**Background**

Small machine shops cut flats, hexagons, cross holes and splines on short runs of round parts. They need a collet indexing head for mills, drills and surface grinders, used with the spindle horizontal or vertical. The operator loads, cuts and indexes hundreds of times a shift, so each step should be one hand movement. We expect to make 1,500 a year.

**Goals**

- Divide a turn into 2, 3, 4, 6, 8, 12 or 24, with unwanted stops shut off beforehand. Each stop within ±3 arcmin.
- Index up to a quarter turn in one hand stroke.
- Draw the collet with at least 4 kN for at most 150 N at the hand, and hold it with the hand off.
- Open the collet by at least 0.15 mm on diameter. Set the grip without tools, in steps of 0.06 mm of draw or less.
- Pass 25 mm round bar.

**Constraints**

- 5C collets: 31.75 mm seat, 10° a side, 1.238 in × 20 draw thread, 3.2 mm keyway.
- Chucks on a 2¼ in × 8 nose thread.
- Centre height 101.6 ± 0.02 mm, to match existing tailstocks.
- Bolts to tables with 12 mm T-slots in both positions, and aligns itself to the slot when horizontal.
- Upright, no more than 225 mm tall, with at least 20 mm of finger room under the grip of any hand lever.
- Cutting force 1,500 N; 60 N·m on the spindle with a chuck fitted.
- No more than 14 kg, for one person to lift.
- Chips and coolant; way oil once a shift; no air or electricity.

The designer's answer:

**What the loads ask for**

Three loads matter. Cutting puts 1,500 N on the nose and 60 N·m on the spindle. The collet needs 4 kN of draw; I design for 5 kN. The hand gives 150 N. The accuracy target is small: 3 arcmin at a 40 mm radius is 0.035 mm, so the whole chain from spindle to base gets a few hundredths.

The upright position shapes the layout more than any load. The head then stands on its rear face, so nothing may pass that face, yet the collet closer belongs at the rear of the spindle. I put the indexing lever at the front, the index plate and closer inside a hood at the rear, and let nothing pass the rear face of the 138 mm long body. From nose to rear face that makes 201.5 mm.

**A spindle with an index pin beside it**

The pin has to run lengthwise through the head at the radius of the index holes, 40 mm. Its 10 mm bore therefore starts at radius 35. Rolling bearings lose on this: a 50 × 72 mm bearing reaches radius 36 and breaks into the pin's bore, and even a very thin 50 × 65 mm one leaves only 2.5 mm of iron between them. A plain journal, 51 mm at the front and tapering 1:20, runs directly in the cast iron and leaves over 9 mm of metal under the pin. The speed is only that of indexing, so oil at each shift is enough.

A slow taper wedges if a drill pushes it home. A 2 mm bronze washer on the front boss takes that thrust instead, at 1,500 N / 980 mm² = 1.5 MPa. It is ground to suit each head, so that the taper keeps about 0.004 mm of play. A nut on the tail holds the index plate up to the rear boss.

**Twenty-four holes, most of them shut**

A plate for each division would mean stripping the tail at every change. One plate with 24 tapered holes serves all seven divisions if holes can be masked. Each hole is threaded M8 × 1 behind; a screw driven in fills it flush, and backed out against a ring it leaves it open. On the 40 mm circle neighbouring threads stand 2.4 mm apart. On a 30 mm circle the centres would be 7.8 mm apart and the threads would overlap.

The pin carries 60 N·m / 0.040 m = 1,500 N, or 57 MPa in shear at the plate's face, where the pin is 5.9 mm thick with two flats. A parallel pin needs clearance in every hole; a 1:8 taper seats without any. Torque tries to push that taper out with 1,500 / 16 = 94 N. Friction at 0.1 gives 150 N against it, and the spring adds about 22 N. The pin enters 3.3 mm.

Plate, pin and bush are hardened. The plate is nitriding steel, so its holes can be finished in one set-up with no quench afterwards. The bush is lapped to its pin after pressing in, because the press closes the bore.

**One lever for release and turn**

The lever sits in a collar that swings 99° round the nose, and a pawl in the collar drives a 24-tooth ratchet ring on the spindle. Pressing the lever toward the body must pull the pin out of the plate, which is motion the opposite way. The lever also travels round with the collar, so it cannot stay linked to the pin. It pushes a plunger and then leaves it as it rises. The plunger's rack turns a 17-tooth pinion, and the pinion draws back a rack on the pin. The lever's 4 mm of push clears the plate by 0.7 mm, less about 0.2 mm of backlash. The pin then rides over masked holes and springs into the next open one.

**Five kilonewtons from one hand**

Closing by screw alone fails on effort: 5 kN × 0.15 friction × 15.7 mm is about 12 N·m, or 360 N at the rim of a 66 mm knob, for every workpiece. So the screw only sets the grip and a lever closes it. Turning the draw tube moves it along the collet's thread, with 24 clicks a turn: 1.27 / 24 = 0.053 mm.

The closer is a yoke with two rollers in a sliding sleeve. The sleeve forces fourteen 8 mm balls inward against a cone ring on the tube. They move in 1.1 mm and draw the tube 0.54 mm, which opens a 10° collet by 2 × 0.54 × tan 10° = 0.19 mm.

With the hand 40 mm from the handle's end, the arms are 188 and 24.7 mm, so 150 N gives 1.14 kN at the sleeve. At full draw the balls press outward with 5 kN × tan 33° = 3.25 kN. On a 16° ramp with 0.1 friction the sleeve would need 1.29 kN, too much. The ramp therefore starts at 16° and flattens through a 25 mm radius as the pull rises. It ends in a cylindrical land that covers the balls by about 3 mm, where no part of the pull drives the sleeve back.

Ball pressure sets the cone's shape. Each ball carries 426 N. Hertz's formula gives about 4,200 MPa on a straight cone, which is the denting limit, and about 3,500 MPa in a hollow track of 9 mm radius.

A straight handle would swing 39 mm past the rear face when closed. The yoke's neck therefore leans 35° forward and 12° up. At the closer's stop the outer 80 mm of the handle keeps 23 mm or more from the table. The price is reach: the tip stands 202 mm from the spindle axis.

**Making 1,500 a year**

The body has a hood, a bolt pocket, a side window and mounting faces on two sides. Welded, that is many plates to distort; I sand cast it in iron with cores and 1.5° of draft, stress relieve it, then mill, grind and lap. Collar and yoke are castings too, the yoke in ductile iron because it bends. Spindle, ratchet ring, sleeve, cone ring and clutch plate are turned, hardened and ground, which calls for reliefs and grinding stock. Lever and locking finger are laser cut. Masking screws, at 36,000 a year, are cold headed. Balls, dowels, drive key, set screws, snap ring and oil nipple are bought.

**Order of assembly**

Stop pin and bush go into the body first, then index pin, spring and plug, then plunger, pinion, cap and nipple. The collar with its lever, the washer and the spindle with its ratchet ring enter from the front; pawl, spring and plug follow. At the rear go the plate with its screws and backing ring, the nut, its locking finger and the detent. The closer slides in as one unit with the yoke, held by one set screw and two pivot screws. Handle, nose guard, table keys and nameplate finish it.

**Check against the brief**

- Divisions: met, all seven. Accuracy: to be tested. Three fits of 0.004 mm give ±0.006 mm, or ±0.5 arcmin; key shake, the pin's tilt and hole spacing add to that. A stock h9 key can be 0.043 mm narrow, about ±6 arcmin by itself over its two keyways, so it must be fitted to its keyways.
- Quarter turn in one stroke: met, with 99° of swing. 120° and 180° take two strokes, and between them only friction holds the spindle against the pawl's drag, which is to be tried.
- 4 kN at 150 N: to be tested, once the sleeve's force along the flattening ramp is worked out, with the balls' friction in their cage. Holding with the hand off: met by the land, also to be tried under vibration.
- Opening: 0.19 mm before stretch, against 0.15 mm, though the collet's own spring must return the tube. Stretch under 5 kN may use 0.11 mm of draw and has still to be worked out. Grip steps: met, 0.053 mm; turning the knob through the side window with the head upright is to be tried.
- 25 mm bar: met, 27.5 mm bore.
- Collet and nose interfaces: met, with a 31.75 mm bore, 10° a side, a 3 mm key and both threads as asked. Centre height: drawn at 101.6 mm, to be measured on each head.
- T-slots: met, with 14 mm slots, a second upright stud hole and two 12 mm keys under the base. The rear face has no keys, so upright work must be aligned with an indicator.
- Upright height: met, 201.5 mm. Finger room: met under the outer 80 mm of the grip, 23 mm at its tightest; nearer the neck it narrows. The indexing lever stays over 130 mm above the table.
- 1,500 N and 60 N·m: met at the spindle's seat (1,500 N sideways at the nose gives 0.4 MPa direct and 3.4 MPa from tilting at its front edge), washer, pin and drive key (3 kN on 39 mm², 77 MPa). Torque that loosens the nose thread is to be tested, since only the chuck's own tightening holds it; that must exceed 60 N·m, or a clamp must be added. The collet slips sooner: 5 kN / (tan 10° + 0.1) = 18 kN of grip, × 0.15 × 12.5 mm = 34 N·m on 25 mm bar.
- Mass: about 12.6 kg by estimate, to be weighed.
- Chips and coolant: to be tested. The hood shields the plate, but there are no seals; if grit reaches the journal, the front boss needs one.
- Oil once a shift and wear at hundreds of cycles a shift: to be tested, the ball track first. No air or electricity: met, all is worked by hand.

Other weak spots remain. Only the grip setting limits the draw, so a careless setting can dent the ball track; a limiter, such as disc springs in the draw path, must be designed before release. Closed on no work, the sleeve's stop force goes through one M5 screw point into a 3 mm land on the spindle: without slamming, 1.14 kN gives about 120 MPa of shear in the point. But the round point meets the flat land along a line, at about 4,500 MPa by Hertz's formula, which dents it; two more such screws must be added, for about 2,600 MPa if all three share the force. One notch of the nut is 0.06 mm, coarser than the 0.02 mm end float I want, so nuts must be matched at assembly. The open yoke clears the backing ring by only about 1 mm, so the cast neck needs a limit size.

design.py (build123d, millimetres) builds the pieces and their assembly, and ends with product, the parts list, where each made piece names the folder of its shop programs. Its other words: bodies: what moves as one, the first standing still; joins: how the copies of a body hold; joints: a tree, each at 0 in the pose drawn; flexible: thin and springy; stops: copies that meet at the end of a range; couples: gears, screws, belts and cables; followers: pushed along until they touch; springs: their two ends; order: each copy with the way it comes from, and how far; show: about six seconds of the product at work; stands: false if it is held, hung or bolted down; mounted: what a wall, door or bench holds; tube: a soft hose that may be pinched shut; pushed: stays until it is moved on; carries: the load of its use; yearly: how many are made in a year; spec: the ratings, loads, sizes and flows of such a product. Part 1 of 2:

FILE: design.py
"""Horizontal/vertical 5C collet indexer: 24 maskable stops, one ratchet lever and a lever collet closer."""
from math import acos, atan2, cos, degrees, hypot, pi, radians, sin, sqrt, tan

from build123d import *


PLAY, SLIP, SNUG, LAPPED = 0.04, 0.05, 0.02, 0.004  # running, sliding and locating fits, and pairs that are lapped together
LIGHT, TIGHT, HEAVY = 0.02, 0.03, 0.06  # press fits of pins, bushes and rings
EDGE = 0.4  # chamfer on cut edges that a hand meets; on body and collar it is milled but left undrawn

# Body: x runs from its front face along the spindle, z from its base
CENTRE_HEIGHT, LENGTH, HEIGHT, NEAR, FAR, DRAFT = 101.6, 138, 196, -45, 57, 1.5
HEAD_R, RIB_TOP, RIB_NEAR, RIB_FAR = 45, 152, -31, 7
HOOD_X, HOOD_R, HOOD_SIDE, ROOM_R, WALL_X, SILL, LINTEL = 53, 67, -38, 56, 61, 45, 149
LUG_X, LUG_W, LUG_FOOT, NOTCH_X, NOTCH_Z = 122, 36, 61, 54, 83
POCKET_Y, POCKET_Z, POCKET_DEPTH, PAD_Y, PAD_Z = (-34, 45), (16, 51), 46, (-18, 15), 28
BOLT_SLOT, BOLT_IN, BOLT_SEAT_D, BOLT_SEAT, SEAT_CUT = 14, 12, 26, 2, 6  # for the M10 studs and flange nuts of a 12 T-slot
TIE_D, TIE_Z = 11, 35  # stood upright, a second stud goes through the pocket's floor, in line with the lug's
BOSS_D, BOSS_L, THRUST_D, OILWAY_D, SPANNER_D = 64, 7, 64, 3, 42
KEY_W, KEY_L, KEY_H, KEY_SUNK, KEY_X, KEY_SEAT, KEY_TAP = 12, 19, 8, 4, (30, 108), 5.5, 18  # for a 12 T-slot
LABEL, LABEL_X, LABEL_Z, RIVET_SPAN, RIVET_D = (50, 24, 0.8), 33, 18.5, 44, 2

# Spindle
NOSE_X, FLANGE_X, FLANGE_D, PILOT_D, PILOT_L, NOSE_RELIEF = -63.5, (-33, -24.7), 69, 52, 4, 5
REGISTER_D, REGISTER_X = 57.4, -36.5  # centres a chuck's back plate
COLLET_D, COLLET_MOUTH, COLLET_ANGLE, COLLET_KEY_W = 31.75, 37.3, 10, 3  # 5C
COLLET_CONE = (COLLET_MOUTH - COLLET_D) / 2 / tan(radians(COLLET_ANGLE))
NOSE_THREAD, DRAW_THREAD = (57.15, 3.175), (31.45, 1.27)  # 2 1/4 in x 8 and 5C 1.238 in x 20
COLLET_KEY_X, COLLET_KEY_D, COLLET_KEY_L, COLLET_KEY_R = -4, 4, 8.5, 14.6
RATCHET_R, RATCHET_X, RATCHET_BORE = 31.5, (-20.5, -9), 52  # a ring, pressed on
TIMING_D, TIMING_R, TIMING_X = 3, 25.5, -12  # a ball, two thirds sunk in its seat, keys the teeth to the index holes
TOOTH_FROM, TOOTH_TO, TOOTH_L, TOOTH_ROOT = 20, 34, 8, 1.5
TOOTH_FACE, TOOTH_FLOOR = RATCHET_R * sin(radians(TOOTH_FROM)), RATCHET_R * cos(radians(TOOTH_TO))
JOURNAL_D, JOURNAL_END, TAPER = 51, 62, 1 / 20
OIL_RING_D, OIL_GROOVE_R = 46.5, 23.5  # one groove round the journal and one forward to washer and ratchet
SEAT_D, SEAT_END, TAIL_THREAD, TAIL_RELIEF, TUBE_BORE = 46, 77.5, (45, 1.5), 42.6, 35
DRIVE_KEY, DRIVE_KEY_X, DRIVE_KEY_R, KEYWAY_R, KEYWAY_CORNER = (14, 14, 6), 71, 19, 25.2, 1.5  # DIN 6885-3 B, the low form
SPIGOT_D, TAIL_X, GROOVE_D, GROOVE_X = 41, 98.6, 38, (91.6, 95.6)  # the land behind the groove takes the closer's end stop
GUARD_D, GUARD_L, GUARD_GROOVE, GUARD_LIP = 68, 30, (15.5, 18.5), 2.5
GUARD_THREAD = (9.5, 26)
WASHER_D, WASHER_BORE, WASHER_T = 63.2, 52.4, 2  # ground to suit, so that the nut draws the taper home; it keeps a drill's thrust from wedging it

# Index plate
STOPS, INDEX_R, INDEX_D, INDEX_DEPTH, INDEX_TAPER = 24, 40, 5.9, 5, 1 / 8
STEP = 360 / STOPS
PLATE_X, PLATE_D, RIM_L, PLATE_L, TICK_D, TICK_L, TICK_DEPTH = 63, 96, 12, 20, 1.5, 6, 0.3
HUB_D, HUB_L, NUT_D, NUT_L, NOTCH_W, NUT_NOTCH_R, NUT_NOTCH_L = 71, 24, 56, 7, 3, 26.5, 4.2
NUT_X = PLATE_X + HUB_L - NUT_L
RING_D, RING_L = 100, 10.5  # its knurl is drawn plain
RING_LIP, RING_BORE, RING_THREAD = 3, 85, (94, 1)
RING_BEVEL = 2.5  # its rear edge clears the cast neck of the open yoke
MASK_THREAD, MASK_CORE, MASK_TIP, MASK_L, MASK_PLAIN, MASK_HEX = (8, 1), 7, 5.1, 16, 9, 4
MASK_X = PLATE_X + PLATE_L - MASK_L  # all screws backed out to the ring for 24 divisions
DETENT_R, DETENT_D, DETENT_L, DETENT_TIP, DETENT_FLOOR, DETENT_ANGLE = 32, 4, 11, 1.2, 5, 90 + STEP / 2
FINGER_W, FINGER_T, FINGER_SLOT, FINGER_ANGLE = 7, 2, 7.4, STEP / 2

# Ratchet collar and lever: heights from the spindle axis
COLLAR_X, COLLAR_R, COLLAR_L, JAW_L, JAW_Y, JAW_TOP = -24.5, 40, 24.3, 16.5, (-20, 32), 56
SPUR_Y, SPUR_TOP = (6, 28), 50  # behind the jaw, it stops the pressed lever and holds its spring
STOP_LUG, STOP_AT, STOP_D, STOP_OUT, STOP_L = (18, 43), (22, -40), 8, 16, 28
LEVER_T, LEVER_L, LEVER_ROOT, LEVER_TIP, LEVER_LOBE, LEVER_HEEL, LEVER_EDGE = 6, 155, 7.5, 10.5, 16.5, 7.1, 2
LEVER_X, LEVER_Y, LEVER_Z, LEVER_REST, LEVER_PIN, SLOT_W = -18, 2, 42, 7, 5, 6.4
LEVER_PIN_HOLE, LEVER_PIN_Z = 4.99, 33  # for an m6 dowel, reamed to a step that keeps it off the teeth
PRESS, LEVER_TOE, SLOT_END = 13, 5.8, 9.45  # the slot's end stops the lever's heel at rest and its toe when pressed
RETURN_D, RETURN_X, RETURN_Y = 5, -7.5, (7.4, 22.4)  # the room of the lever's spring
PAWL_D, PAWL_L, PAWL_OFFSET, PAWL_ANGLE, PLUG_AT, PLUG_SEAT = 6, 10, 14.7, 45, 43, 51
LIFT = degrees(acos((JAW_Y[1] - 0.2 + STOP_D / 2) / hypot(*STOP_AT)) - atan2(STOP_AT[1], STOP_AT[0]))

# Pin release: two racks on one pinion
MODULE, TEETH, BACKLASH, PINION_X, PINION_L = 0.8, 17, 0.1, 42, 10
ROD_D, ROD_PLAY, PIN_TRAVEL, ROD_TRAVEL, RACK_GAPS, VENT_R = 10, 0.08, 4, 4.5, 6, 4.6
PITCH, PITCH_R, PITCH_LINE = pi * MODULE, MODULE * TEETH / 2, ROD_D / 2 - MODULE
PINION_Y, PIN_Z = -PITCH_R - PITCH_LINE, CENTRE_HEIGHT + INDEX_R
SPRING_X, PIN_X, PIN_SHOULDER, PIN_L, PIN_FLATS = 13, 31, 20.9, 35.3, 5.3  # the taper seats before the shoulder meets the bush
BUSH_X, BUSH_L, BUSH_BORE, BUSH_HEAD, BUSH_SEAT = 52.5, 10, 6, 13, 59.5  # the bore is sized last: lapped to the pin once the bush is pressed in
PIN_CONE = PLATE_X - PIN_X - (BUSH_BORE - LAPPED - INDEX_D) / INDEX_TAPER
PIN_PLUG, PIN_PLUG_CORE, PIN_PLUG_TAP = (12, 1.75), 10.2, 16  # pin and spring come out at the front
PLUNGER_X, PLUNGER_END = LEVER_X + LEVER_LOBE - PIN_TRAVEL, 50
PLUNGER_NOSE, PLUNGER_EDGE = (7, 4.5), 1.5  # the lever has left it after 10 degrees of lift
PIN_GAP, PLUNGER_GAP = PINION_X - 2 * PITCH - PIN_X, PINION_X - 3.5 * PITCH - PLUNGER_X  # each rack's first gap
WELL_D, WELL_Z, AXLE_D, NIPPLE_THREAD, NIPPLE_DEPTH = 16, PIN_Z - 5.6, 8, (6, 1), 7
CAP_D, CAP_T, CAP_Z = 29, 3, 151
CAP_SPIGOT, AXLE_L = 4.7, 19  # the hollow axle leads the oil past the well; the nipple's thread takes a puller
BREATHER_D, BREATHER_Z, DRAIN_D = 4, 38.5, 6  # they open the well and the plunger's bore to the hood

# Collet closer, drawn closed
PIVOT_X, PIVOT_Y, YOKE_CLOSED, YOKE_OPEN = 103, 26, 18, -6
CRANK, RISE = 35, 12  # the neck leans forward and up: stood upright, the closed grip leaves 25 or more for the fingers
BOW_R, BOW_IN, BOW_Y, BOW_W, ARM_W, ARM_IN, ARM_OUT, EYE_R, PAD_BACK = 45, 36.5, -9, 14, 20, 35, 42, 8, 3
NECK_D, NECK_L, HANDLE_D, HANDLE_L, HANDLE_HEX = 17, 40, (14, 16.8), 120, (17, 6)
HANDLE_THREAD, NECK_TAP, STUD_L, STUD_RELIEF = (10, 1.5), 22, 19, (7.8, 4, 0.8)
PIVOT_HEAD, PIVOT_HEX, PIVOT_SEAT, PIVOT_PAD_D = (16, 6), (5, 4), 61.5, 24
PIVOT_THREAD, PIVOT_RELIEF, PIVOT_D, PIVOT_GAP = (10, 1), (8.5, 2), 7, 0.2
ROLLER_D, ROLLER_L, ROLLER_PIN = 10, 5, 5
SLEEVE_D, SLEEVE_L, SLEEVE_LIP, SLEEVE_GROOVE_D, SLEEVE_GROOVE_W = 68, 22, 2.5, 59, 10.4
SLEEVE_X = round(PIVOT_X + PIVOT_Y * sin(radians(YOKE_CLOSED)) - SLEEVE_GROOVE_W / 2 - SLEEVE_LIP, 1)
SLEEVE_TRAVEL = round(SLEEVE_X + SLEEVE_LIP + SLEEVE_GROOVE_W / 2 - PIVOT_X - PIVOT_Y * sin(radians(YOKE_OPEN)), 1)
BALLS, BALL_D, BALL_R, BALL_X, BALL_RISE = 14, 8, 22, 111, 1.1  # packed with moly grease
RAMP_AT, RAMP_ANGLE, RAMP_BLEND, SLEEVE_STEP = 14, 16, 25, 19  # the ramp flattens into the land as the pull rises
RAMP_END = RAMP_AT + BALL_RISE / tan(radians(RAMP_ANGLE))
BALL_ANGLES = [(k + 0.5) * 360 / BALLS for k in range(BALLS)]
CLUTCH_D, CLUTCH_T, CLUTCH_NOTCH_R, CAGE_D, CAGE_X, CAGE_HOLE = 68, 5, 31.5, 52, (107.6, 126.3), 8.2
CLUTCH_X = SLEEVE_X - SLEEVE_TRAVEL - CLUTCH_T
KEEPER_THREAD, KEEPER_X, KEEPER_TOP = (5, 0.8), sum(GROOVE_X) / 2, 25.3  # its point runs in the spindle's groove
KEEPER_SPOT_D, KEEPER_SPOT_R = 7, 25.5  # a spot face in the flange's back makes room for drill, tap and screw
DOG_THREAD, DOG_X, DOG_TOP = (4, 0.7), 101.3, 24  # its point slides in the tube's slot
CONE_D, CONE_BORE, CONE_X, CONE_ANGLE, TRACK = 45, 35.2, 113, 33, 9  # the balls' track is hollow, like a bearing's
TRACK_R, TRACK_X = BALL_R + (TRACK - BALL_D / 2) * sin(radians(CONE_ANGLE)), BALL_X - (TRACK - BALL_D / 2) * cos(radians(CONE_ANGLE))
DRAW = sqrt((TRACK - BALL_D / 2) ** 2 - (TRACK_R - BALL_R - BALL_RISE) ** 2) + TRACK_X - BALL_X
CLIP_D, CLIP_BORE, CLIP_T, CLIP_X = 55.1, 50.5, 1.5, SLEEVE_X + SLEEVE_STEP + 0.2
KNOB_D, KNOB_L, KNOB_X = 66, 9, 127.3  # its knurl is drawn plain
TUBE_X, TUBE_D, WORK_BORE, DRAW_THREAD_L, DOG_SLOT, DOG_SLOT_R = 2, 34.92, 27.5, 19, (8, 3), 15.7
DETENT_X = CLUTCH_X + (NOTCH_W - DETENT_TIP) / 2 - DETENT_L

# Springs: wire, outside, active coils, free and fitted length
PIN_SPRING = (1, 9, 7, 26, PIN_X - SPRING_X)
LEVER_SPRING = (0.8, 4.7, 11, 18.5, RETURN_Y[1] - RETURN_Y[0])
PAWL_SPRING = (0.35, 5, 4, 10, round(PLUG_AT - TOOTH_FLOOR - PAWL_L, 2))
DETENT_SPRING = (0.45, 3.5, 9, 13, round(DETENT_X - PLATE_X - DETENT_FLOOR, 2))

UP = (Align.CENTER, Align.CENTER, Align.MIN)
DOWN = (Align.CENTER, Align.CENTER, Align.MAX)
CUT = Mode.SUBTRACT
LEAN = tan(radians(DRAFT))


def station(x, y=0, z=0):
    """A place that looks along the spindle, y and z off its axis."""
    return Plane((x, y, CENTRE_HEIGHT + z), x_dir=(0, 1, 0), z_dir=(1, 0, 0)).location


def radial(r, z, angle):
    """A place on a round piece that looks outward."""
    return Rot(Z=angle) * Pos(r, 0, z) * Rot(Y=90)


def pawl_bore(out):
    """A place on the axis of the collar's pawl bore."""
    return Rot(Z=PAWL_ANGLE) * Pos(out, PAWL_OFFSET, JAW_L / 2) * Rot(Y=90)


NECK = Pos(0, BOW_Y - BOW_R) * Rot(Z=-CRANK) * Rot(X=-RISE) * Pos(0, -NECK_L) * Rot(X=90)  # the end face of the yoke's neck


def nearest(shapes, *points):
    return [min(shapes, key=lambda shape: shape.distance_to(point)) for point in points]


def outline(*corners):
    """A face from its corners (u, v) or (u, v, radius)."""
    with BuildSketch() as sketch:
        with BuildLine():
            Polyline(*[corner[:2] for corner in corners], close=True)
        make_face()
        for u, v, radius in (corner for corner in corners if corner[2:]):
            fillet(nearest(sketch.vertices(), (u, v)), radius)
    return sketch.face()


def half_section(*corners):
    """The half section of a round piece from its corners (diameter, z) or (diameter, z, chamfer)."""
    with BuildSketch() as sketch:
        add(outline(*[(corner[0] / 2, corner[1]) for corner in corners]))
        for d, z, size in (corner for corner in corners if corner[2:]):
            chamfer(nearest(sketch.vertices(), (d / 2, z)), size)
    return Plane.XZ * sketch.face()


def make_ring(d, bore, length):
    with BuildPart() as ring:
        Cylinder(d / 2, length, align=UP)
        Hole(bore / 2)
    return ring.part


def journal(x):
    """The diameter of the spindle's tapered journal."""
    return JOURNAL_D - (x + BOSS_L) * TAPER


def index_taper(x):
    """The diameter of the index holes, and of the pin that is seated in one."""
    return INDEX_D - (x - PLATE_X) * INDEX_TAPER


def body_form(over=12):
    """The outside of the casting, overlong at the faces that are machined; it parts at y = 0."""
    axis, rear, crown, lug_top = Axis((0, 0, CENTRE_HEIGHT), (1, 0, 0)), LENGTH + over, CENTRE_HEIGHT + HOOD_R, HEIGHT - LUG_W / 2 * LEAN
    below_axis = Plane((0, 0, CENTRE_HEIGHT), x_dir=(1, 0, 0), z_dir=(0, 1, 0))
    with BuildPart() as lug:
        revolve(below_axis * outline((LUG_X - 6, 0), (LUG_X - 6, HOOD_R - 0.3), (LUG_X, HOOD_R - 0.3, 5), (LUG_X + 2, 100), (rear, 100), (rear, 0)), axis)
        with BuildSketch(Plane.YZ):
            add(outline((-LUG_FOOT, 135), (LUG_FOOT - 8, 135), (LUG_W / 2, lug_top, 5), (0, HEIGHT, 100), (-LUG_W / 2, lug_top, 5)))
        extrude(amount=rear, mode=Mode.INTERSECT)
    with BuildPart() as hood:
        revolve(below_axis * outline((HOOD_X - 9, 0), (HOOD_X, HOOD_R, 9), (rear, HOOD_R), (rear, 0)), axis)
        add(lug.part)
        split(bisect_by=Plane.XZ.offset(-HOOD_SIDE), keep=Keep.BOTTOM)
    with BuildPart() as pad:
        with BuildSketch(Pos(PIVOT_X, PIVOT_Y - 8, crown - 1) * Rot(X=-DRAFT)):
            SlotCenterToCenter(16, PIVOT_PAD_D, rotation=90)
        extrude(amount=-18, taper=-15)
        fillet(pad.faces().sort_by(Axis.Z)[-1].edges(), 3)
    with BuildPart() as form:
        with BuildSketch(Plane.YZ.offset(-over)) as head:
            add(outline((NEAR, -over), (FAR, -over), (FAR, 70, 20), (42, 120, 30), (RIB_FAR, RIB_TOP - RIB_FAR * LEAN, 14), (0, RIB_TOP, 40),
                        (RIB_NEAR, RIB_TOP + RIB_NEAR * LEAN, 5), (RIB_NEAR, CENTRE_HEIGHT), (NEAR, CENTRE_HEIGHT)))
            with BuildLine():
                arc = CenterArc((0, CENTRE_HEIGHT), HEAD_R, 120, 60)
                Polyline(arc @ 1, (0, CENTRE_HEIGHT), arc @ 0)
            make_face()
            fillet(nearest(head.vertices(), (RIB_NEAR, 134)), 10)
        extrude(amount=LENGTH + 2 * over)
        add([hood.part, pad.part])
        fillet(nearest(form.edges(), (HOOD_X - 3, 23, 137)), 3)
        fillet(nearest(form.edges(), (LUG_X, 0, HEIGHT)), 2)
    return form.part


def body_rooms(stock=0, out=20):
    """The cored rooms: bolt pocket in front; hood, window and bolt well behind."""
    (y0, y1), (z0, z1) = POCKET_Y, POCKET_Z
    with BuildPart() as spanner:
        with BuildSketch(Pos(LENGTH, 0, PAD_Z)):
            SlotCenterToCenter(2 * BOLT_IN, SPANNER_D)
        extrude(amount=CENTRE_HEIGHT - PAD_Z)
        fillet(spanner.edges().group_by(Axis.Z)[0], 2)
    with BuildPart() as rooms:
        with BuildSketch(Plane.YZ.offset(POCKET_DEPTH)):
            add(outline((y0, z0, 4), (y1, z0, 4), (y1, z1, 4), (y0, z1, 4)))
        extrude(amount=-POCKET_DEPTH - out)
        fillet(rooms.edges().group_by(Axis.X)[-1], 3)
        with BuildSketch(Plane.YZ.offset(WALL_X)) as room:
            add(outline((NEAR - out, SILL - 8), (NEAR - 0.2, SILL - 8, 3), (NEAR - 0.2, SILL, 3), (NEAR + 8, SILL, 3), (NEAR + 8, z0, 5),
                        (PAD_Y[0], z0, 5), (PAD_Y[0], PAD_Z, 3), (PAD_Y[1], PAD_Z, 3), (PAD_Y[1], LINTEL), (NEAR - out, LINTEL)))
            with Locations((0, CENTRE_HEIGHT)):
                Circle(ROOM_R)
            fillet(nearest(room.vertices(), (PAD_Y[1], SILL), (RIB_NEAR, LINTEL)), 3)
        extrude(amount=LENGTH - WALL_X + out)
        fillet(rooms.edges().filter_by_position(Axis.X, WALL_X - 0.1, WALL_X + 0.1), 2)
        add(spanner.part)
        with BuildSketch(Plane.XZ.offset(-HOOD_SIDE)):  # notch to read the plate's ticks
            add(outline((NOTCH_X, NOTCH_Z, 5), (WALL_X + 3, NOTCH_Z), (WALL_X + 3, LINTEL), (NOTCH_X, LINTEL)))
        extrude(amount=HOOD_SIDE - NEAR + out)
        with Locations(station(WALL_X)):
            Cylinder(THRUST_D / 2, PLATE_X - SNUG - WALL_X + stock, align=UP, mode=CUT)
    return rooms.part


def make_body():
    with BuildPart() as body:
        add(body_form())
        add(body_rooms(), mode=CUT)
        Box(LENGTH, 2 * HEIGHT, 2 * HEIGHT, align=(Align.MIN, Align.CENTER, Align.MIN), mode=Mode.INTERSECT)
        with Locations(station(0)):
            Cylinder((BOSS_D - 2 * PLAY) / 2, BOSS_L, align=DOWN)
        with Locations(station(-BOSS_L)):
            Cone((journal(-BOSS_L) + LAPPED) / 2, (journal(PLATE_X) + LAPPED) / 2, PLATE_X + BOSS_L, align=UP, mode=CUT)
        # Bolt slots, each with a seat for its nut
        for seat in (Pos(0, 0, POCKET_Z[0] - BOLT_SEAT), Pos(LENGTH, 0, PAD_Z - BOLT_SEAT), Pos(LUG_X + BOLT_SEAT, 0, HEIGHT) * Rot(Y=-90)):
            for width, depth in ((BOLT_SLOT, -PAD_Z), (BOLT_SEAT_D, SEAT_CUT)):
                with BuildSketch(seat):
                    SlotCenterToCenter(2 * BOLT_IN, width)
                extrude(amount=depth, mode=CUT)
        with Locations(Pos(POCKET_DEPTH + BOLT_SEAT, 0, TIE_Z) * Rot(Y=90)):
            Cylinder(BOLT_SEAT_D / 2, SEAT_CUT, align=DOWN, mode=CUT)
            Cylinder(TIE_D / 2, PLATE_X - POCKET_DEPTH, align=UP, mode=CUT)
        Box(2 * LENGTH, KEY_W, KEY_SUNK, align=UP, mode=CUT)
        with Locations([(x, 0, 0) for x in KEY_X]):
            Cylinder(2.5, KEY_TAP, align=UP, mode=CUT)
            Cylinder(2.1, KEY_TAP + 2.2, align=UP, mode=CUT)
        # Pin release
        for d, start, end in ((ROD_D, 0, PLATE_X), (PIN_PLUG[0], 0, PIN_PLUG_TAP), (PIN_PLUG_CORE, 0, PIN_PLUG_TAP + 3), (BUSH_HEAD + 0.5, BUSH_SEAT, PLATE_X)):
            with Locations(station(start, 0, INDEX_R)):
                Cylinder(d / 2, end - start, align=UP, mode=CUT)
        with Locations(station(PINION_X, PINION_Y, BREATHER_Z)):
            Cylinder(BREATHER_D / 2, PLATE_X - PINION_X, align=UP, mode=CUT)
        with Locations(station(0, 2 * PINION_Y, INDEX_R)):
            Cylinder(ROD_D / 2, PLUNGER_END + ROD_TRAVEL, align=UP, mode=CUT)
            Cylinder(DRAIN_D / 2, PLATE_X, align=UP, mode=CUT)
        with Locations((PINION_X, PINION_Y, CAP_Z)):
            Cylinder(CAP_D / 2 + 0.5, 20, align=UP, mode=CUT)
            Cylinder(WELL_D / 2, CAP_Z - WELL_Z, align=DOWN, mode=CUT)
            Cylinder(AXLE_D / 2, AXLE_L + 1, align=DOWN, mode=CUT)
            Cylinder(OILWAY_D / 2, 35, align=DOWN, mode=CUT)
        with Locations(station(0, *STOP_AT)):
            Cylinder((STOP_D - LIGHT) / 2, STOP_L - STOP_OUT + 2, align=UP, mode=CUT)
        # Yoke pivots
        for side in (0, 180):
            with Locations(Pos(PIVOT_X, PIVOT_Y, CENTRE_HEIGHT) * Rot(X=side) * Pos(Z=PIVOT_SEAT)):
                Cylinder(PIVOT_HEAD[0] / 2 + 0.5, CENTRE_HEIGHT, align=UP, mode=CUT)
                Cylinder(PIVOT_THREAD[0] / 2, PIVOT_SEAT, align=DOWN, mode=CUT)
        with Locations(Pos(LABEL_X, NEAR, LABEL_Z) * Rot(X=90)), GridLocations(RIVET_SPAN, 0, 2, 1):
            Cylinder(RIVET_D / 2, 6, align=DOWN, mode=CUT)
    return body.part


def make_table_key():
    with BuildPart() as key:
        Box(KEY_L, KEY_W - SNUG, KEY_H, align=UP)
        chamfer(key.edges().filter_by(Axis.Z), 1)
        with Locations((0, 0, KEY_H)):
            CounterBoreHole(2.75, 4.5, KEY_SEAT)
    return key.part


def make_nameplate():
    with BuildPart() as plate:
        with BuildSketch():
            RectangleRounded(*LABEL[:2], 1)
            with GridLocations(RIVET_SPAN, 0, 2, 1):
                Circle(RIVET_D / 2 + 0.2, mode=CUT)
        extrude(amount=LABEL[2])
    return plate.part


def make_spindle():
    thread_x, relief_x, seat, land = NOSE_X + PILOT_L, REGISTER_X - NOSE_RELIEF, RATCHET_BORE + HEAVY, BOSS_D - 2 * PLAY
    with BuildPart() as spindle:
        revolve(half_section(
            (COLLET_MOUTH, NOSE_X, EDGE), (PILOT_D, NOSE_X, 0.5), (PILOT_D, thread_x), (NOSE_THREAD[0], thread_x, 2),
            (NOSE_THREAD[0], relief_x, EDGE), (PILOT_D, relief_x), (PILOT_D, REGISTER_X), (REGISTER_D, REGISTER_X, 0.5), (REGISTER_D, FLANGE_X[0]),
            (FLANGE_D, FLANGE_X[0], 0.5), (FLANGE_D, FLANGE_X[1], 0.5), (land, FLANGE_X[1]), (land, RATCHET_X[0], 0.5),  # carries the collar's front
            (seat, RATCHET_X[0]), (seat, RATCHET_X[1]), (JOURNAL_D - 1, RATCHET_X[1]), (JOURNAL_D - 1, -BOSS_L),
            (JOURNAL_D, -BOSS_L), (journal(JOURNAL_END), JOURNAL_END), (SEAT_D - LAPPED, JOURNAL_END), (SEAT_D - LAPPED, SEAT_END),
            (TAIL_RELIEF, SEAT_END), (TAIL_RELIEF, NUT_X), (TAIL_THREAD[0], NUT_X), (TAIL_THREAD[0], NUT_X + NUT_L, 1),
            (SPIGOT_D - 2 * PLAY, NUT_X + NUT_L), (SPIGOT_D - 2 * PLAY, TAIL_X, 0.4), (TUBE_BORE, TAIL_X, 0.5),
            (TUBE_BORE, 0), (COLLET_D, 0), (COLLET_D, NOSE_X + COLLET_CONE)))
        add(Pos(Z=GROOVE_X[0]) * make_ring(SEAT_D, GROOVE_D, GROOVE_X[1] - GROOVE_X[0]), mode=CUT)
        add(Pos(Z=PINION_X - OILWAY_D / 2) * make_ring(JOURNAL_D, OIL_RING_D, OILWAY_D), mode=CUT)
        with BuildSketch(radial(OIL_GROOVE_R, (PINION_X - BOSS_L) / 2, 180)):
            SlotCenterToCenter(PINION_X + BOSS_L, OILWAY_D)
        extrude(amount=OILWAY_D, mode=CUT)
        with BuildSketch(radial(DRIVE_KEY_R, DRIVE_KEY_X, 180)):
            RectangleRounded(DRIVE_KEY[0] + 2 * KEYWAY_CORNER, DRIVE_KEY[1], KEYWAY_CORNER)
        extrude(amount=DRIVE_KEY[2], mode=CUT)
        with Locations(radial(0, COLLET_KEY_X, 180)):
            Cylinder(COLLET_KEY_D / 2, RATCHET_R, align=UP, mode=CUT)
        with Locations(radial(TIMING_R, TIMING_X, 180)):
            Cylinder((TIMING_D + SLIP) / 2, TIMING_D, mode=CUT)
    return spindle.part


def make_ratchet():
    with BuildPart() as ratchet:
        add(make_ring(2 * RATCHET_R, RATCHET_BORE, RATCHET_X[1] - RATCHET_X[0]))
        chamfer(nearest(ratchet.edges(), (0, RATCHET_BORE / 2, 0)), 0.5)
        with BuildSketch(), PolarLocations(0, STOPS, PAWL_ANGLE), Locations((TOOTH_FLOOR, TOOTH_FACE)):
            RectangleRounded(8, 12, TOOTH_ROOT, align=Align.MIN)
        extrude(amount=TOOTH_L, mode=CUT)
        with Locations((-TIMING_R - 0.1, 0)):
            Hole(TIMING_D / 2)
    return ratchet.part


def make_collet_key():
    d = COLLET_KEY_D + LIGHT
    with BuildPart() as key:
        revolve(half_section((0, 0), (COLLET_KEY_W, 0, 0.2), (COLLET_KEY_W, 1.6), (d, 1.6, 0.3), (d, COLLET_KEY_L), (0, COLLET_KEY_L)))
    return key.part


def make_thrust_washer():
    return make_ring(WASHER_D, WASHER_BORE, WASHER_T)


def make_nose_guard():
    thread, clear, (start, end), (z0, z1) = NOSE_THREAD[0], NOSE_THREAD[0] + 0.6, GUARD_THREAD, GUARD_GROOVE
    with BuildPart() as guard:
        revolve(half_section((PILOT_D + 0.5, 0, 0.5), (GUARD_D, 0, 2.5), (GUARD_D, GUARD_L, 0.8), (clear, GUARD_L, 0.5), (clear, end), (thread, end),
                             (thread, start), (clear, start), (clear, GUARD_LIP), (PILOT_D + 0.5, GUARD_LIP)))
        add(Pos(Z=z0) * make_ring(GUARD_D, GUARD_D - 2, z1 - z0), mode=CUT)  # between two knurled bands, drawn plain
        chamfer(nearest(guard.edges(), *[(0, GUARD_D / 2, z) for z in GUARD_GROOVE]), EDGE)
    return guard.part


def collar_casting(stock=0):
    """The collar as cast, with stock on both faces; it parts at the front one."""
    (y0, y1), (lug_y, lug_z), grown = JAW_Y, STOP_LUG, stock * LEAN
    with BuildPart() as casting:
        with Locations((0, 0, -stock)):
            Cone(COLLAR_R + grown, COLLAR_R - (COLLAR_L + stock) * LEAN, COLLAR_L + 2 * stock, align=UP)
        with BuildSketch(Plane.XY.offset(-stock)):
            add(outline((y0 - grown, 0), (y1 + grown, 0), (y1 + grown, JAW_TOP + grown, 20), (-4, JAW_TOP + grown, 40), (y0 - grown, JAW_TOP - 4, 2.5)))
        extrude(amount=JAW_L + stock, taper=DRAFT)
        with BuildSketch(Plane.XY.offset(-stock)):
            add(outline((-14, -30), (-14, -lug_z, 2), (lug_y + 2, -lug_z, 1), (lug_y + 2, -30)))
            add(outline((SPUR_Y[0], 20), (SPUR_Y[1], 20), (SPUR_Y[1], SPUR_TOP, 10), (SPUR_Y[0], SPUR_TOP, 2)))
        extrude(amount=COLLAR_L + 2 * stock, taper=DRAFT)
        fillet(nearest(casting.edges(), (y1, 24, 8), (y0, 34.5, 8), (-14, -37.3, 8), (lug_y + 2, -34.5, 8)), 2.5)
    return casting.part


def make_collar():
    with BuildPart() as collar:
        add(collar_casting())
        Hole(BOSS_D / 2)
        with Locations((STOP_LUG[0], STOP_AT[1] + STOP_D / 2)):  # face for the stop pin
            Box(10, 10, COLLAR_L, align=(Align.MIN, Align.MAX, Align.MIN), mode=CUT)
        with Locations((SLOT_END, LEVER_Z)):
            Box(2 * COLLAR_R, SLOT_W, COLLAR_L, align=(Align.MAX, Align.CENTER, Align.MIN), mode=CUT)
        with Locations(Pos(LEVER_Y) * radial(0, LEVER_X - COLLAR_X, 90)):
            Cylinder((LEVER_PIN - 0.2) / 2, JAW_TOP, align=UP, mode=CUT)
            with Locations((0, 0, LEVER_PIN_Z)):
                Cylinder(LEVER_PIN_HOLE / 2, JAW_TOP, align=UP, mode=CUT)
        with Locations(Pos(0, LEVER_Z) * radial(0, RETURN_X - COLLAR_X, 0)):
            Cylinder(RETURN_D / 2, RETURN_Y[1], align=UP, mode=CUT)
        with Locations(pawl_bore(PLUG_SEAT)):
            Cylinder(5, 5, align=UP, mode=CUT)
            Cylinder(4, 9.5, align=DOWN, mode=CUT)
            Cylinder(3.4, 11.5, align=DOWN, mode=CUT)
            Cylinder(PAWL_D / 2, 30, align=DOWN, mode=CUT)
    return collar.part


def make_lever():
    pressed = radians(PRESS - LEVER_REST)  # the lobe then lies flat on the plunger
    lobe = [(LEVER_LOBE / cos(pressed) + v * tan(pressed), v, r) for v, r in ((-38, 6), (LEVER_TOE, 2.5))]
    with BuildPart() as lever:
        with BuildSketch():
            add(outline((-LEVER_HEEL, LEVER_HEEL, 3), (-LEVER_HEEL, -6, 12), (-LEVER_ROOT / 2, -18, 20), (-LEVER_TIP / 2, -LEVER_L, 5),
                        (LEVER_TIP / 2, -LEVER_L, 5), (LEVER_ROOT / 2, -48, 8), *lobe))
        extrude(amount=LEVER_T)
        fillet(lever.edges().filter_by(Axis.Z, reverse=True), LEVER_EDGE)
        Hole((LEVER_PIN + SLIP) / 2)
    return lever.part


def make_pawl():
    with BuildPart() as pawl:
        Cylinder((PAWL_D - SLIP) / 2, PAWL_L, align=UP)
        chamfer(pawl.edges().sort_by(Axis.Z)[0], TOOTH_ROOT)  # clears the root of a tooth
    return pawl.part


def rack_gaps(first):
    """The gaps between the teeth of a rod along z, which open toward +x."""
    flank, root = tan(radians(20)), PITCH_LINE - 1.25 * MODULE
    narrow, wide = PITCH / 4 - 1.25 * MODULE * flank, PITCH / 4 + MODULE * flank
    with BuildPart() as gaps:
        with BuildSketch(Plane.XZ), Locations([(0, first + k * PITCH) for k in range(RACK_GAPS)]):
            add(outline((root, -narrow), (ROD_D / 2, -wide), (ROD_D / 2, wide), (root, narrow)))
        extrude(amount=ROD_D, both=True)
    return gaps.part


def make_index_pin():
    d, nose = ROD_D - ROD_PLAY, BUSH_BORE - LAPPED
    with BuildPart() as pin:
        revolve(half_section((0, 0), (d, 0), (d, PIN_SHOULDER, 0.4), (nose, PIN_SHOULDER), (nose, PIN_CONE),
                             (index_taper(PIN_X + PIN_L), PIN_L, 0.3), (0, PIN_L)))
        add(rack_gaps(PIN_GAP), mode=CUT)
        with GridLocations(0, 2 * VENT_R + 1, 1, 2):  # two flats vent the spring's room into the pinion's well
            Box(ROD_D, 1, PIN_SHOULDER, align=UP, mode=CUT)
        with Locations((0, 0, PIN_CONE)), GridLocations(0, PIN_FLATS + 1, 1, 2):  # two flats: the taper bears only along the hole circle
            Box(BUSH_BORE, 1, INDEX_DEPTH, align=UP, mode=CUT)
    return pin.part


def make_plunger():
    d, (nose, shoulder), length = ROD_D - ROD_PLAY, PLUNGER_NOSE, PLUNGER_END - PLUNGER_X
    with BuildPart() as plunger:
        revolve(half_section((0, 0), (nose, 0), (nose, shoulder), (d, shoulder, 0.3), (d, length, 0.8), (0, length)))
        fillet(plunger.edges().sort_by(Axis.Z)[0], PLUNGER_EDGE)
        add(rack_gaps(PLUNGER_GAP), mode=CUT)
    return plunger.part


def make_pinion():
    base, root, tip = PITCH_R * cos(radians(20)), PITCH_R - 1.25 * MODULE, PITCH_R + MODULE

    def flank(r, side):
        angle = acos(min(base / r, 1))
        half = (PITCH / 2 - BACKLASH) / 2 / PITCH_R + tan(radians(20)) - radians(20) - tan(angle) + angle
        return r * cos(half), side * r * sin(half)

    with BuildSketch() as tooth:
        with BuildLine():
            for side in (-1, 1):
                Spline([flank(base + (tip - base) * k / 4, side) for k in range(5)])
                Line((0, 0), flank(base, side))
            ThreePointArc(flank(tip, -1), (tip, 0), flank(tip, 1))
        make_face()
    with BuildPart() as pinion:
        with BuildSketch():
            Circle(root)
            with PolarLocations(0, TEETH):
                add(tooth.sketch)
        extrude(amount=PINION_L)
        Hole(AXLE_D / 2)
    return pinion.part


def make_bush():
    d, head = ROD_D + LIGHT, BUSH_SEAT - BUSH_X
    with BuildPart() as bush:
        revolve(half_section((BUSH_BORE, 0, 0.4), (d, 0, 0.5), (d, head), (BUSH_HEAD, head), (BUSH_HEAD, BUSH_L), (BUSH_BORE, BUSH_L)))
    return bush.part


def make_cap():
    axle, spigot = AXLE_D - SLIP, WELL_D + TIGHT
    with BuildPart() as cap:
        revolve(half_section((5, -AXLE_L), (axle, -AXLE_L, 0.4), (axle, -CAP_SPIGOT), (spigot, -CAP_SPIGOT, 0.4), (spigot, 0),
                             (CAP_D, 0), (CAP_D, CAP_T, 0.6), (6, CAP_T), (6, CAP_T - NIPPLE_DEPTH), (5, CAP_T - NIPPLE_DEPTH)))
    return cap.part


def make_index_plate():
    thread = RING_THREAD[0]
    with BuildPart() as plate:
        revolve(half_section((SEAT_D, 0, 0.5), (PLATE_D, 0, 0.5), (PLATE_D, RIM_L), (thread - 1.6, RIM_L), (thread - 1.6, RIM_L + 2),
                             (thread, RIM_L + 2), (thread, PLATE_L, 0.6), (HUB_D, PLATE_L), (HUB_D, HUB_L, 0.3), (NUT_D + 1, HUB_L, 0.3),
                             (NUT_D + 1, HUB_L - NUT_L), (SEAT_D, HUB_L - NUT_L, 0.3)))
        with PolarLocations(INDEX_R, STOPS):
            Cone(INDEX_D / 2, index_taper(PLATE_X + INDEX_DEPTH) / 2, INDEX_DEPTH, align=UP, mode=CUT)
            for d, z in ((MASK_CORE, INDEX_DEPTH), (MASK_THREAD[0], INDEX_DEPTH + 2)):
                with Locations((0, 0, z)):
                    Cylinder(d / 2, PLATE_L, align=UP, mode=CUT)
        Box(KEYWAY_R, DRIVE_KEY[1], HUB_L, align=(Align.MAX, Align.CENTER, Align.MIN), mode=CUT)
        with Locations(Rot(Z=DETENT_ANGLE) * Pos(DETENT_R, 0, DETENT_FLOOR)):
            Cylinder(DETENT_D / 2, HUB_L, align=UP, mode=CUT)
        with Locations(Rot(Z=FINGER_ANGLE) * Pos(DETENT_R, 0, PLATE_L)):
            Box(12, FINGER_SLOT, HUB_L, align=UP, mode=CUT)
            Cylinder(1.5, 7, align=DOWN, mode=CUT)
            Cylinder(1.25, 9, align=DOWN, mode=CUT)
        with PolarLocations((PLATE_D + TICK_D) / 2 - TICK_DEPTH, STOPS):  # a tick at each stop
            Cylinder(TICK_D / 2, TICK_L, align=UP, mode=CUT)
    return plate.part


def make_masking_screw():
    tip, neck, d = MASK_TIP, MASK_CORE - 0.3, MASK_THREAD[0]
    with BuildPart() as screw:
        revolve(half_section((0, 0), (tip, 0), (tip, INDEX_DEPTH), (neck, INDEX_DEPTH), (neck, MASK_PLAIN - 0.6), (d, MASK_PLAIN),
                             (d, MASK_L, 0.4), (0, MASK_L)))
        with BuildSketch(Plane.XY.offset(MASK_L)):
            RegularPolygon(MASK_HEX / 2, 6, major_radius=False)
        extrude(amount=-MASK_HEX, mode=CUT)
    return screw.part


def make_backing_ring():
    thread, lip = RING_THREAD[0], RING_L - RING_LIP
    with BuildPart() as ring:
        revolve(half_section((thread, 0, 0.3), (RING_D, 0, 0.6), (RING_D, RING_L, RING_BEVEL), (RING_BORE, RING_L, 0.4), (RING_BORE, lip),
                             (thread + 0.4, lip), (thread + 0.4, lip - 2), (thread, lip - 2)))
    return ring.part


def notches(r, angle):
    """A ring of round-bottomed notches that open outward from the radius r."""
    with BuildSketch() as ring, PolarLocations(r + 3, STOPS, angle):
        SlotCenterToCenter(6, NOTCH_W)
    return ring.sketch


def make_thrust_nut():
    with BuildPart() as nut:
        add(make_ring(NUT_D, TAIL_THREAD[0], NUT_L))
        chamfer(nut.edges().filter_by(GeomType.CIRCLE), 0.4)
        extrude(Pos(Z=NUT_L) * notches(NUT_NOTCH_R, FINGER_ANGLE), -NUT_NOTCH_L, mode=CUT)
    return nut.part


def make_lock_finger():
    half, tongue, reach = FINGER_W / 2, NOTCH_W / 2 - 0.2, NUT_NOTCH_R - DETENT_R - 0.8
    with BuildPart() as finger:
        extrude(outline((half, -half, 1), (half, half, 1), (-half, half, 1), (-half, tongue, 0.3), (reach, tongue, 1), (reach, -tongue, 1),
                        (-half, -tongue, 0.3), (-half, -half, 1)), FINGER_T)
        Hole(1.7)
    return finger.part


def make_detent():
    d = DETENT_D - SLIP
    with BuildPart() as detent:
        revolve(half_section((0, 0), (d, 0, 0.3), (d, DETENT_L, (d - DETENT_TIP) / 2), (0, DETENT_L)))
    return detent.part


def make_clutch_plate():
    cage, seat, (floor, end) = CAGE_D - SLIP, TAIL_X - CLUTCH_X, (x - CLUTCH_X for x in CAGE_X)
    with BuildPart() as clutch:
        revolve(half_section((SPIGOT_D, 0, 0.5), (CLUTCH_D, 0, 0.3), (CLUTCH_D, CLUTCH_T, 0.3), (cage, CLUTCH_T), (cage, end, 0.5),
                             (CONE_D + 0.4, end, 0.3), (CONE_D + 0.4, floor), (TUBE_BORE, floor), (TUBE_BORE, seat), (SPIGOT_D, seat)))
        add(Pos(Z=CLIP_X - CLUTCH_X - 0.1) * make_ring(CLIP_D, CLIP_BORE, CLIP_T + 0.1), mode=CUT)
        extrude(notches(CLUTCH_NOTCH_R, DETENT_ANGLE), CLUTCH_T, mode=CUT)
        with Locations([radial(14, BALL_X + (CAGE_HOLE - BALL_D) / 2 - CLUTCH_X, angle) for angle in BALL_ANGLES]):
            Cylinder(CAGE_HOLE / 2, 14, align=UP, mode=CUT)
        for (d, _), x in ((KEEPER_THREAD, KEEPER_X), (DOG_THREAD, DOG_X)):
            with Locations(radial(0, x - CLUTCH_X, 180)):
                Cylinder(d / 2, CAGE_D, align=UP, mode=CUT)
        with Locations(radial(KEEPER_SPOT_R, KEEPER_X - CLUTCH_X, 180)):
            Cylinder(KEEPER_SPOT_D / 2, CAGE_D, align=UP, mode=CUT)
    return clutch.part


def make_cone_ring():
    length = KNOB_X - CONE_X
    with BuildPart() as cone:
        revolve(half_section((CONE_BORE, 0), (CONE_D, 0), (CONE_D, length, 0.4), (CONE_BORE, length, 0.6)))
        with Locations((0, 0, TRACK_X - CONE_X)):
            Torus(TRACK_R, TRACK, mode=CUT)
    return cone.part


def make_sleeve():
    mouth, flank = CAGE_D + 2 * BALL_RISE, SLEEVE_LIP + SLEEVE_GROOVE_W
    with BuildPart() as sleeve:
        revolve(half_section((CAGE_D, 0, 0.6), (SLEEVE_D, 0, 0.5), (SLEEVE_D, SLEEVE_LIP), (SLEEVE_GROOVE_D, SLEEVE_LIP), (SLEEVE_GROOVE_D, flank),
                             (SLEEVE_D, flank), (SLEEVE_D, SLEEVE_L, 1), (CLIP_D + 2, SLEEVE_L), (CLIP_D + 2, SLEEVE_STEP), (mouth, SLEEVE_STEP),
                             (mouth, RAMP_END), (CAGE_D, RAMP_AT)))
        fillet(nearest(sleeve.edges(), (0, CAGE_D / 2, RAMP_AT)), RAMP_BLEND)
        fillet(nearest(sleeve.edges(), *[(0, SLEEVE_GROOVE_D / 2, z) for z in (SLEEVE_LIP, flank)]), 0.5)
    return sleeve.part


def make_draw_tube():
    thread, seat, knob = DRAW_THREAD[0], round(CONE_X) + 1 - TUBE_X, KNOB_X - TUBE_X
    with BuildPart() as tube:
        revolve(half_section((thread, 0, 0.3), (TUBE_D, 0, 0.4), (TUBE_D, seat - 1), (CONE_BORE + HEAVY, seat), (CONE_BORE + HEAVY, knob),
                             (KNOB_D, knob, 1), (KNOB_D, knob + KNOB_L, 1), (WORK_BORE, knob + KNOB_L, 1), (WORK_BORE, DRAW_THREAD_L + 3),
                             (thread + 0.2, DRAW_THREAD_L + 3), (thread + 0.2, DRAW_THREAD_L), (thread, DRAW_THREAD_L)))
        with BuildSketch(radial(DOG_SLOT_R, DOG_X - TUBE_X, 180)):
            SlotOverall(*DOG_SLOT)
        extrude(amount=3, mode=CUT)
    return tube.part


def yoke_form():
    """The outside of the yoke; it parts at z = 0."""
    with BuildPart() as form:
        with BuildSketch():
            side = [(BOW_W / 2 + 0.5, BOW_Y - BOW_R - 5), (BOW_W / 2 + 0.5, -32, 40), (ARM_W / 2 + 1, -4, 40), (EYE_R + 1, PIVOT_Y + EYE_R + 1, EYE_R)]
            add(outline(*side, *[(-u, *rest) for u, *rest in side[::-1]]))
        extrude(amount=BOW_R + 1, taper=DRAFT)
        with BuildSketch(Plane.YZ), Locations((BOW_Y + 50, 0)):
            SlotCenterToCenter(100, 2 * BOW_R)
        extrude(amount=ARM_W, both=True, mode=Mode.INTERSECT)
        fillet(nearest(form.edges(), (0, PIVOT_Y + EYE_R, BOW_R)), 3.5)
        mirror(about=Plane.XY)
        revolve(NECK * (Plane.XZ * outline((0, 0), (NECK_D / 2, 0), (NECK_D / 2, -NECK_L - 8, 8), (0, -NECK_L - 8))), NECK.z_axis)
        fillet(nearest(form.edges(), (0, BOW_Y - BOW_R, NECK_D / 2)), 5)
    return form.part


def yoke_room(stock=0, out=20):
    """The cored room between the arms."""
    with BuildPart() as room:
        with BuildSketch(Plane.YZ):
            with Locations((BOW_Y, 0)):
                Circle(BOW_IN)
            with Locations((BOW_Y - PAD_BACK, 0)):
                Rectangle(PIVOT_Y + EYE_R + out - BOW_Y + PAD_BACK, 2 * BOW_R, align=(Align.MIN, Align.CENTER), mode=CUT)
                Rectangle(PIVOT_Y + EYE_R + out - BOW_Y + PAD_BACK, 2 * (ARM_IN - stock), align=(Align.MIN, Align.CENTER))
        extrude(amount=ARM_W / 2 + out, both=True)
    return room.part


def make_yoke():
    with BuildPart() as yoke:
        add(yoke_form())
        add(yoke_room(), mode=CUT)
        Hole((ROLLER_PIN - LIGHT) / 2)
        with Locations((0, PIVOT_Y)):
            Hole(PIVOT_D / 2)
            with Locations(Pos(Z=ARM_OUT), Rot(X=180) * Pos(Z=ARM_OUT)):
                Box(2 * ARM_W, 2 * EYE_R + 4, BOW_R, align=UP, mode=CUT)
        with Locations(NECK):
            Cylinder(HANDLE_THREAD[0] / 2, NECK_TAP, align=DOWN, mode=CUT)
            Cylinder(4.25, NECK_TAP + 3, align=DOWN, mode=CUT)
    return yoke.part


def make_handle():
    """Its hexagon is screwed hard against the yoke's neck, so that the shoulder takes the bending."""
    d, (neck, relief, corner), (flats, collar) = HANDLE_THREAD[0], STUD_RELIEF, HANDLE_HEX
    with BuildPart() as handle:
        revolve(half_section((0, -STUD_L), (d, -STUD_L, 1), (d, -relief), (neck, -relief), (neck, 0), (flats + 3, 0, 1), (flats + 3, collar - 1),
                             (HANDLE_D[0], collar + 2), (HANDLE_D[1], HANDLE_L - 20), (HANDLE_D[1], HANDLE_L, 2.5), (0, HANDLE_L)))
        fillet(nearest(handle.edges(), (0, neck / 2, -relief), (0, neck / 2, 0)), corner)
        with BuildSketch():
            RegularPolygon(flats / 2, 6, major_radius=False)
        extrude(amount=HANDLE_L, both=True, mode=Mode.INTERSECT)
    return handle.part


def make_pivot_screw():
    d, pin, (head, height), shoulder = PIVOT_THREAD[0], PIVOT_D - 0.08, PIVOT_HEAD, ARM_OUT + PIVOT_GAP - PIVOT_SEAT
    neck, relief = PIVOT_RELIEF
    with BuildPart() as screw:
        revolve(half_section((0, shoulder - 6.5), (pin, shoulder - 6.5, 0.5), (pin, shoulder), (d, shoulder, 0.6), (d, -relief), (neck, -relief),
                             (neck, 0), (head, 0, 0.3), (head, height, 0.6), (0, height)))
        with BuildSketch(Plane.XY.offset(height)):
            RegularPolygon(PIVOT_HEX[0] / 2, 6, major_radius=False)
        extrude(amount=-PIVOT_HEX[1], mode=CUT)
    return screw.part


def make_roller():
    with BuildPart() as roller:
        revolve(half_section((ROLLER_PIN + SLIP, 0), (ROLLER_D, 0, 0.4), (ROLLER_D, ROLLER_L), (ROLLER_PIN + SLIP, ROLLER_L)))
    return roller.part


def make_spring(wire, outside, coils, free, fitted):
    return make_ring(outside, outside - 2 * wire, fitted)  # the room that the coil fills


# Bought parts
def make_dowel(d, length):
    with BuildPart() as dowel:
        revolve(half_section((0, 0), (d, 0, d / 10), (d, length, d / 10), (0, length)))
    return dowel.part


def make_screw(key, *corners):
    """A screw from its outline, tip first, with a socket for that hexagon key."""
    with BuildPart() as screw:
        revolve(half_section((0, corners[0][1]), *corners, (0, corners[-1][1])))
        with BuildSketch(Plane.XY.offset(corners[-1][1])):
            RegularPolygon(key / 2, 6, major_radius=False)
        extrude(amount=-0.6 * key, mode=CUT)
    return screw.part


def make_retaining_ring():
    with BuildPart() as ring:
        add(make_ring(CLIP_D, CLIP_BORE, CLIP_T))
        with Locations((0, -CLIP_BORE / 2)):
            Box(4, 10, 10, mode=CUT)
    return ring.part


def make_nipple():
    with BuildPart() as nipple:
        with BuildSketch():
            RegularPolygon(3.5, 6, major_radius=False)
        extrude(amount=3.5)
        revolve(half_section((0, -5.5), (6, -5.5, 0.6), (6, 3.5), (4.5, 5.2), (0, 5.2)))
        with Locations((0, 0, 7.4)):
            Sphere(3.25)
        Hole(0.9)
    return nipple.part


def make_rivet():
    with BuildPart() as rivet:
        Cylinder(1.8, 1.3, align=UP)
        fillet(rivet.edges().sort_by(Axis.Z)[-1], 1.2)
        Cylinder(RIVET_D / 2, 5, align=DOWN)
    return rivet.part


def fitted(x, y=0, z=0):
    return BASE * station(x, y, z)

BASE = Pos(Z=KEY_H - KEY_SUNK)  # the keys stand out under the base
COLLAR = fitted(COLLAR_X)
RETURN = fitted(RETURN_X, RETURN_Y[0], LEVER_Z) * Rot(Y=90)
YOKE = BASE * Pos(PIVOT_X, PIVOT_Y, CENTRE_HEIGHT) * Rot(Z=YOKE_CLOSED) * Pos(0, -PIVOT_Y)
LABEL_AT = BASE * Pos(LABEL_X, NEAR, LABEL_Z) * Rot(X=90)
DETENT = fitted(0) * Rot(Z=DETENT_ANGLE) * Pos(DETENT_R)
SIDES = (Rot(), Rot(Y=180))

if __name__ == "__main__":
    table_key, rivet, masking_screw, ball = make_table_key(), make_rivet(), make_masking_screw(), Sphere(BALL_D / 2)
    pivot_screw, roller, roller_pin = make_pivot_screw(), make_roller(), make_dowel(ROLLER_PIN, 14)
    key_screw = make_screw(4, (5, -10, 0.6), (5, 0), (8.5, 0), (8.5, 5, 0.4))
    keeper_screw = make_screw(2.5, (3.5, -6), (3.5, -4.7), (5, -4.7, 0.4), (5, 0, 0.5))
    dog_screw = make_screw(2, (2.5, -8), (2.5, -6), (4, -6, 0.4), (4, 0, 0.4))
    assembly = Compound(children=[
        BASE * make_body(),  # Body-1
        *[BASE * Pos(x, 0, KEY_SUNK) * Rot(X=180) * table_key for x in KEY_X],  # Table key
        *[BASE * Pos(x, 0, KEY_SUNK - KEY_H + KEY_SEAT) * Rot(X=180) * key_screw for x in KEY_X],  # Key screw
        LABEL_AT * make_nameplate(),  # Nameplate-1
        *[LABEL_AT * Pos(side * RIVET_SPAN / 2, 0, LABEL[2]) * rivet for side in (-1, 1)],  # Drive rivet
        fitted(-STOP_OUT, *STOP_AT) * make_dowel(STOP_D, STOP_L),  # Stop pin-1
        fitted(SPRING_X - 12, 0, INDEX_R) * Rot(X=180) * make_screw(6, (12, -12, 1), (12, 0, 0.8)),  # Pin plug, thread lock-1
        fitted(SPRING_X, 0, INDEX_R) * make_spring(*PIN_SPRING),  # Pin spring-1
        fitted(PIN_X, 0, INDEX_R) * Rot(Z=180) * make_index_pin(),  # Index pin-1
        fitted(BUSH_X, 0, INDEX_R) * make_bush(),  # Bush-1
        fitted(PLUNGER_X, 2 * PINION_Y, INDEX_R) * make_plunger(),  # Plunger-1
        BASE * Pos(PINION_X, PINION_Y, WELL_Z) * Rot(Z=90) * make_pinion(),  # Pinion-1
        BASE * Pos(PINION_X, PINION_Y, CAP_Z) * make_cap(),  # Cap-1
        BASE * Pos(PINION_X, PINION_Y, CAP_Z + CAP_T) * make_nipple(),  # Oil nipple-1
        COLLAR * make_collar(),  # Collar-1
        BASE * Pos(LEVER_X, LEVER_Y, CENTRE_HEIGHT + LEVER_Z - LEVER_T / 2) * Rot(Z=-LEVER_REST) * make_lever(),  # Lever-1
        BASE * Pos(LEVER_X, LEVER_Y, CENTRE_HEIGHT + LEVER_PIN_Z) * make_dowel(LEVER_PIN, 22),  # Lever pin-1
        RETURN * make_spring(*LEVER_SPRING),  # Lever spring-1
        COLLAR * pawl_bore(TOOTH_FLOOR) * make_pawl(),  # Pawl-1
        COLLAR * pawl_bore(TOOTH_FLOOR + PAWL_L) * make_spring(*PAWL_SPRING),  # Pawl spring-1
        COLLAR * pawl_bore(PLUG_AT + 8) * make_screw(4, (8, -8, 0.6), (8, 0, 0.4)),  # Pawl plug, thread lock-1
        fitted(RATCHET_X[1]) * make_thrust_washer(),  # Thrust washer-1
        fitted(0) * make_spindle(),  # Spindle-1
        fitted(RATCHET_X[0]) * make_ratchet(),  # Ratchet-1
        fitted(0) * radial(TIMING_R, TIMING_X, 180) * Sphere(TIMING_D / 2),  # Timing ball-1
        fitted(0) * radial(COLLET_KEY_R, COLLET_KEY_X, 180) * make_collet_key(),  # Collet key-1
        fitted(FLANGE_X[0] - GUARD_L) * make_nose_guard(),  # Nose guard-1
        fitted(0) * radial(DRIVE_KEY_R, DRIVE_KEY_X, 180) * Box(*DRIVE_KEY, align=UP),  # Drive key-1
        fitted(PLATE_X) * make_index_plate(),  # Index plate-1
        *[fitted(MASK_X) * place * masking_screw for place in PolarLocations(INDEX_R, STOPS)],  # Masking screw
        fitted(PLATE_X + PLATE_L + RING_LIP - RING_L) * make_backing_ring(),  # Backing ring-1
        fitted(NUT_X) * make_thrust_nut(),  # Thrust nut-1
        fitted(PLATE_X + PLATE_L) * Rot(Z=FINGER_ANGLE) * Pos(DETENT_R) * make_lock_finger(),  # Lock finger-1
        fitted(PLATE_X + PLATE_L + FINGER_T) * Rot(Z=FINGER_ANGLE) * Pos(DETENT_R)
        * make_screw(2, (3, -8, 0.35), (3, 0), (5.7, 0), (5.7, 0.3), (4.6, 1.1), (2.6, 1.65)),  # Finger screw, thread lock-1
        DETENT * Pos(Z=PLATE_X + DETENT_FLOOR) * make_spring(*DETENT_SPRING),  # Detent spring-1
        DETENT * Pos(Z=DETENT_X) * make_detent(),  # Detent-1
        fitted(CLUTCH_X) * make_clutch_plate(),  # Clutch plate-1
        fitted(0) * radial(KEEPER_TOP, KEEPER_X, 180) * keeper_screw,  # Keeper screw, thread lock-1
        fitted(0) * radial(DOG_TOP, DOG_X, 180) * dog_screw,  # Dog screw, thread lock-1
        *[fitted(0) * radial(BALL_R, BALL_X, angle) * ball for angle in BALL_ANGLES],  # Ball
        fitted(SLEEVE_X) * make_sleeve(),  # Sleeve-1
        fitted(CLIP_X) * make_retaining_ring(),  # Retaining ring-1
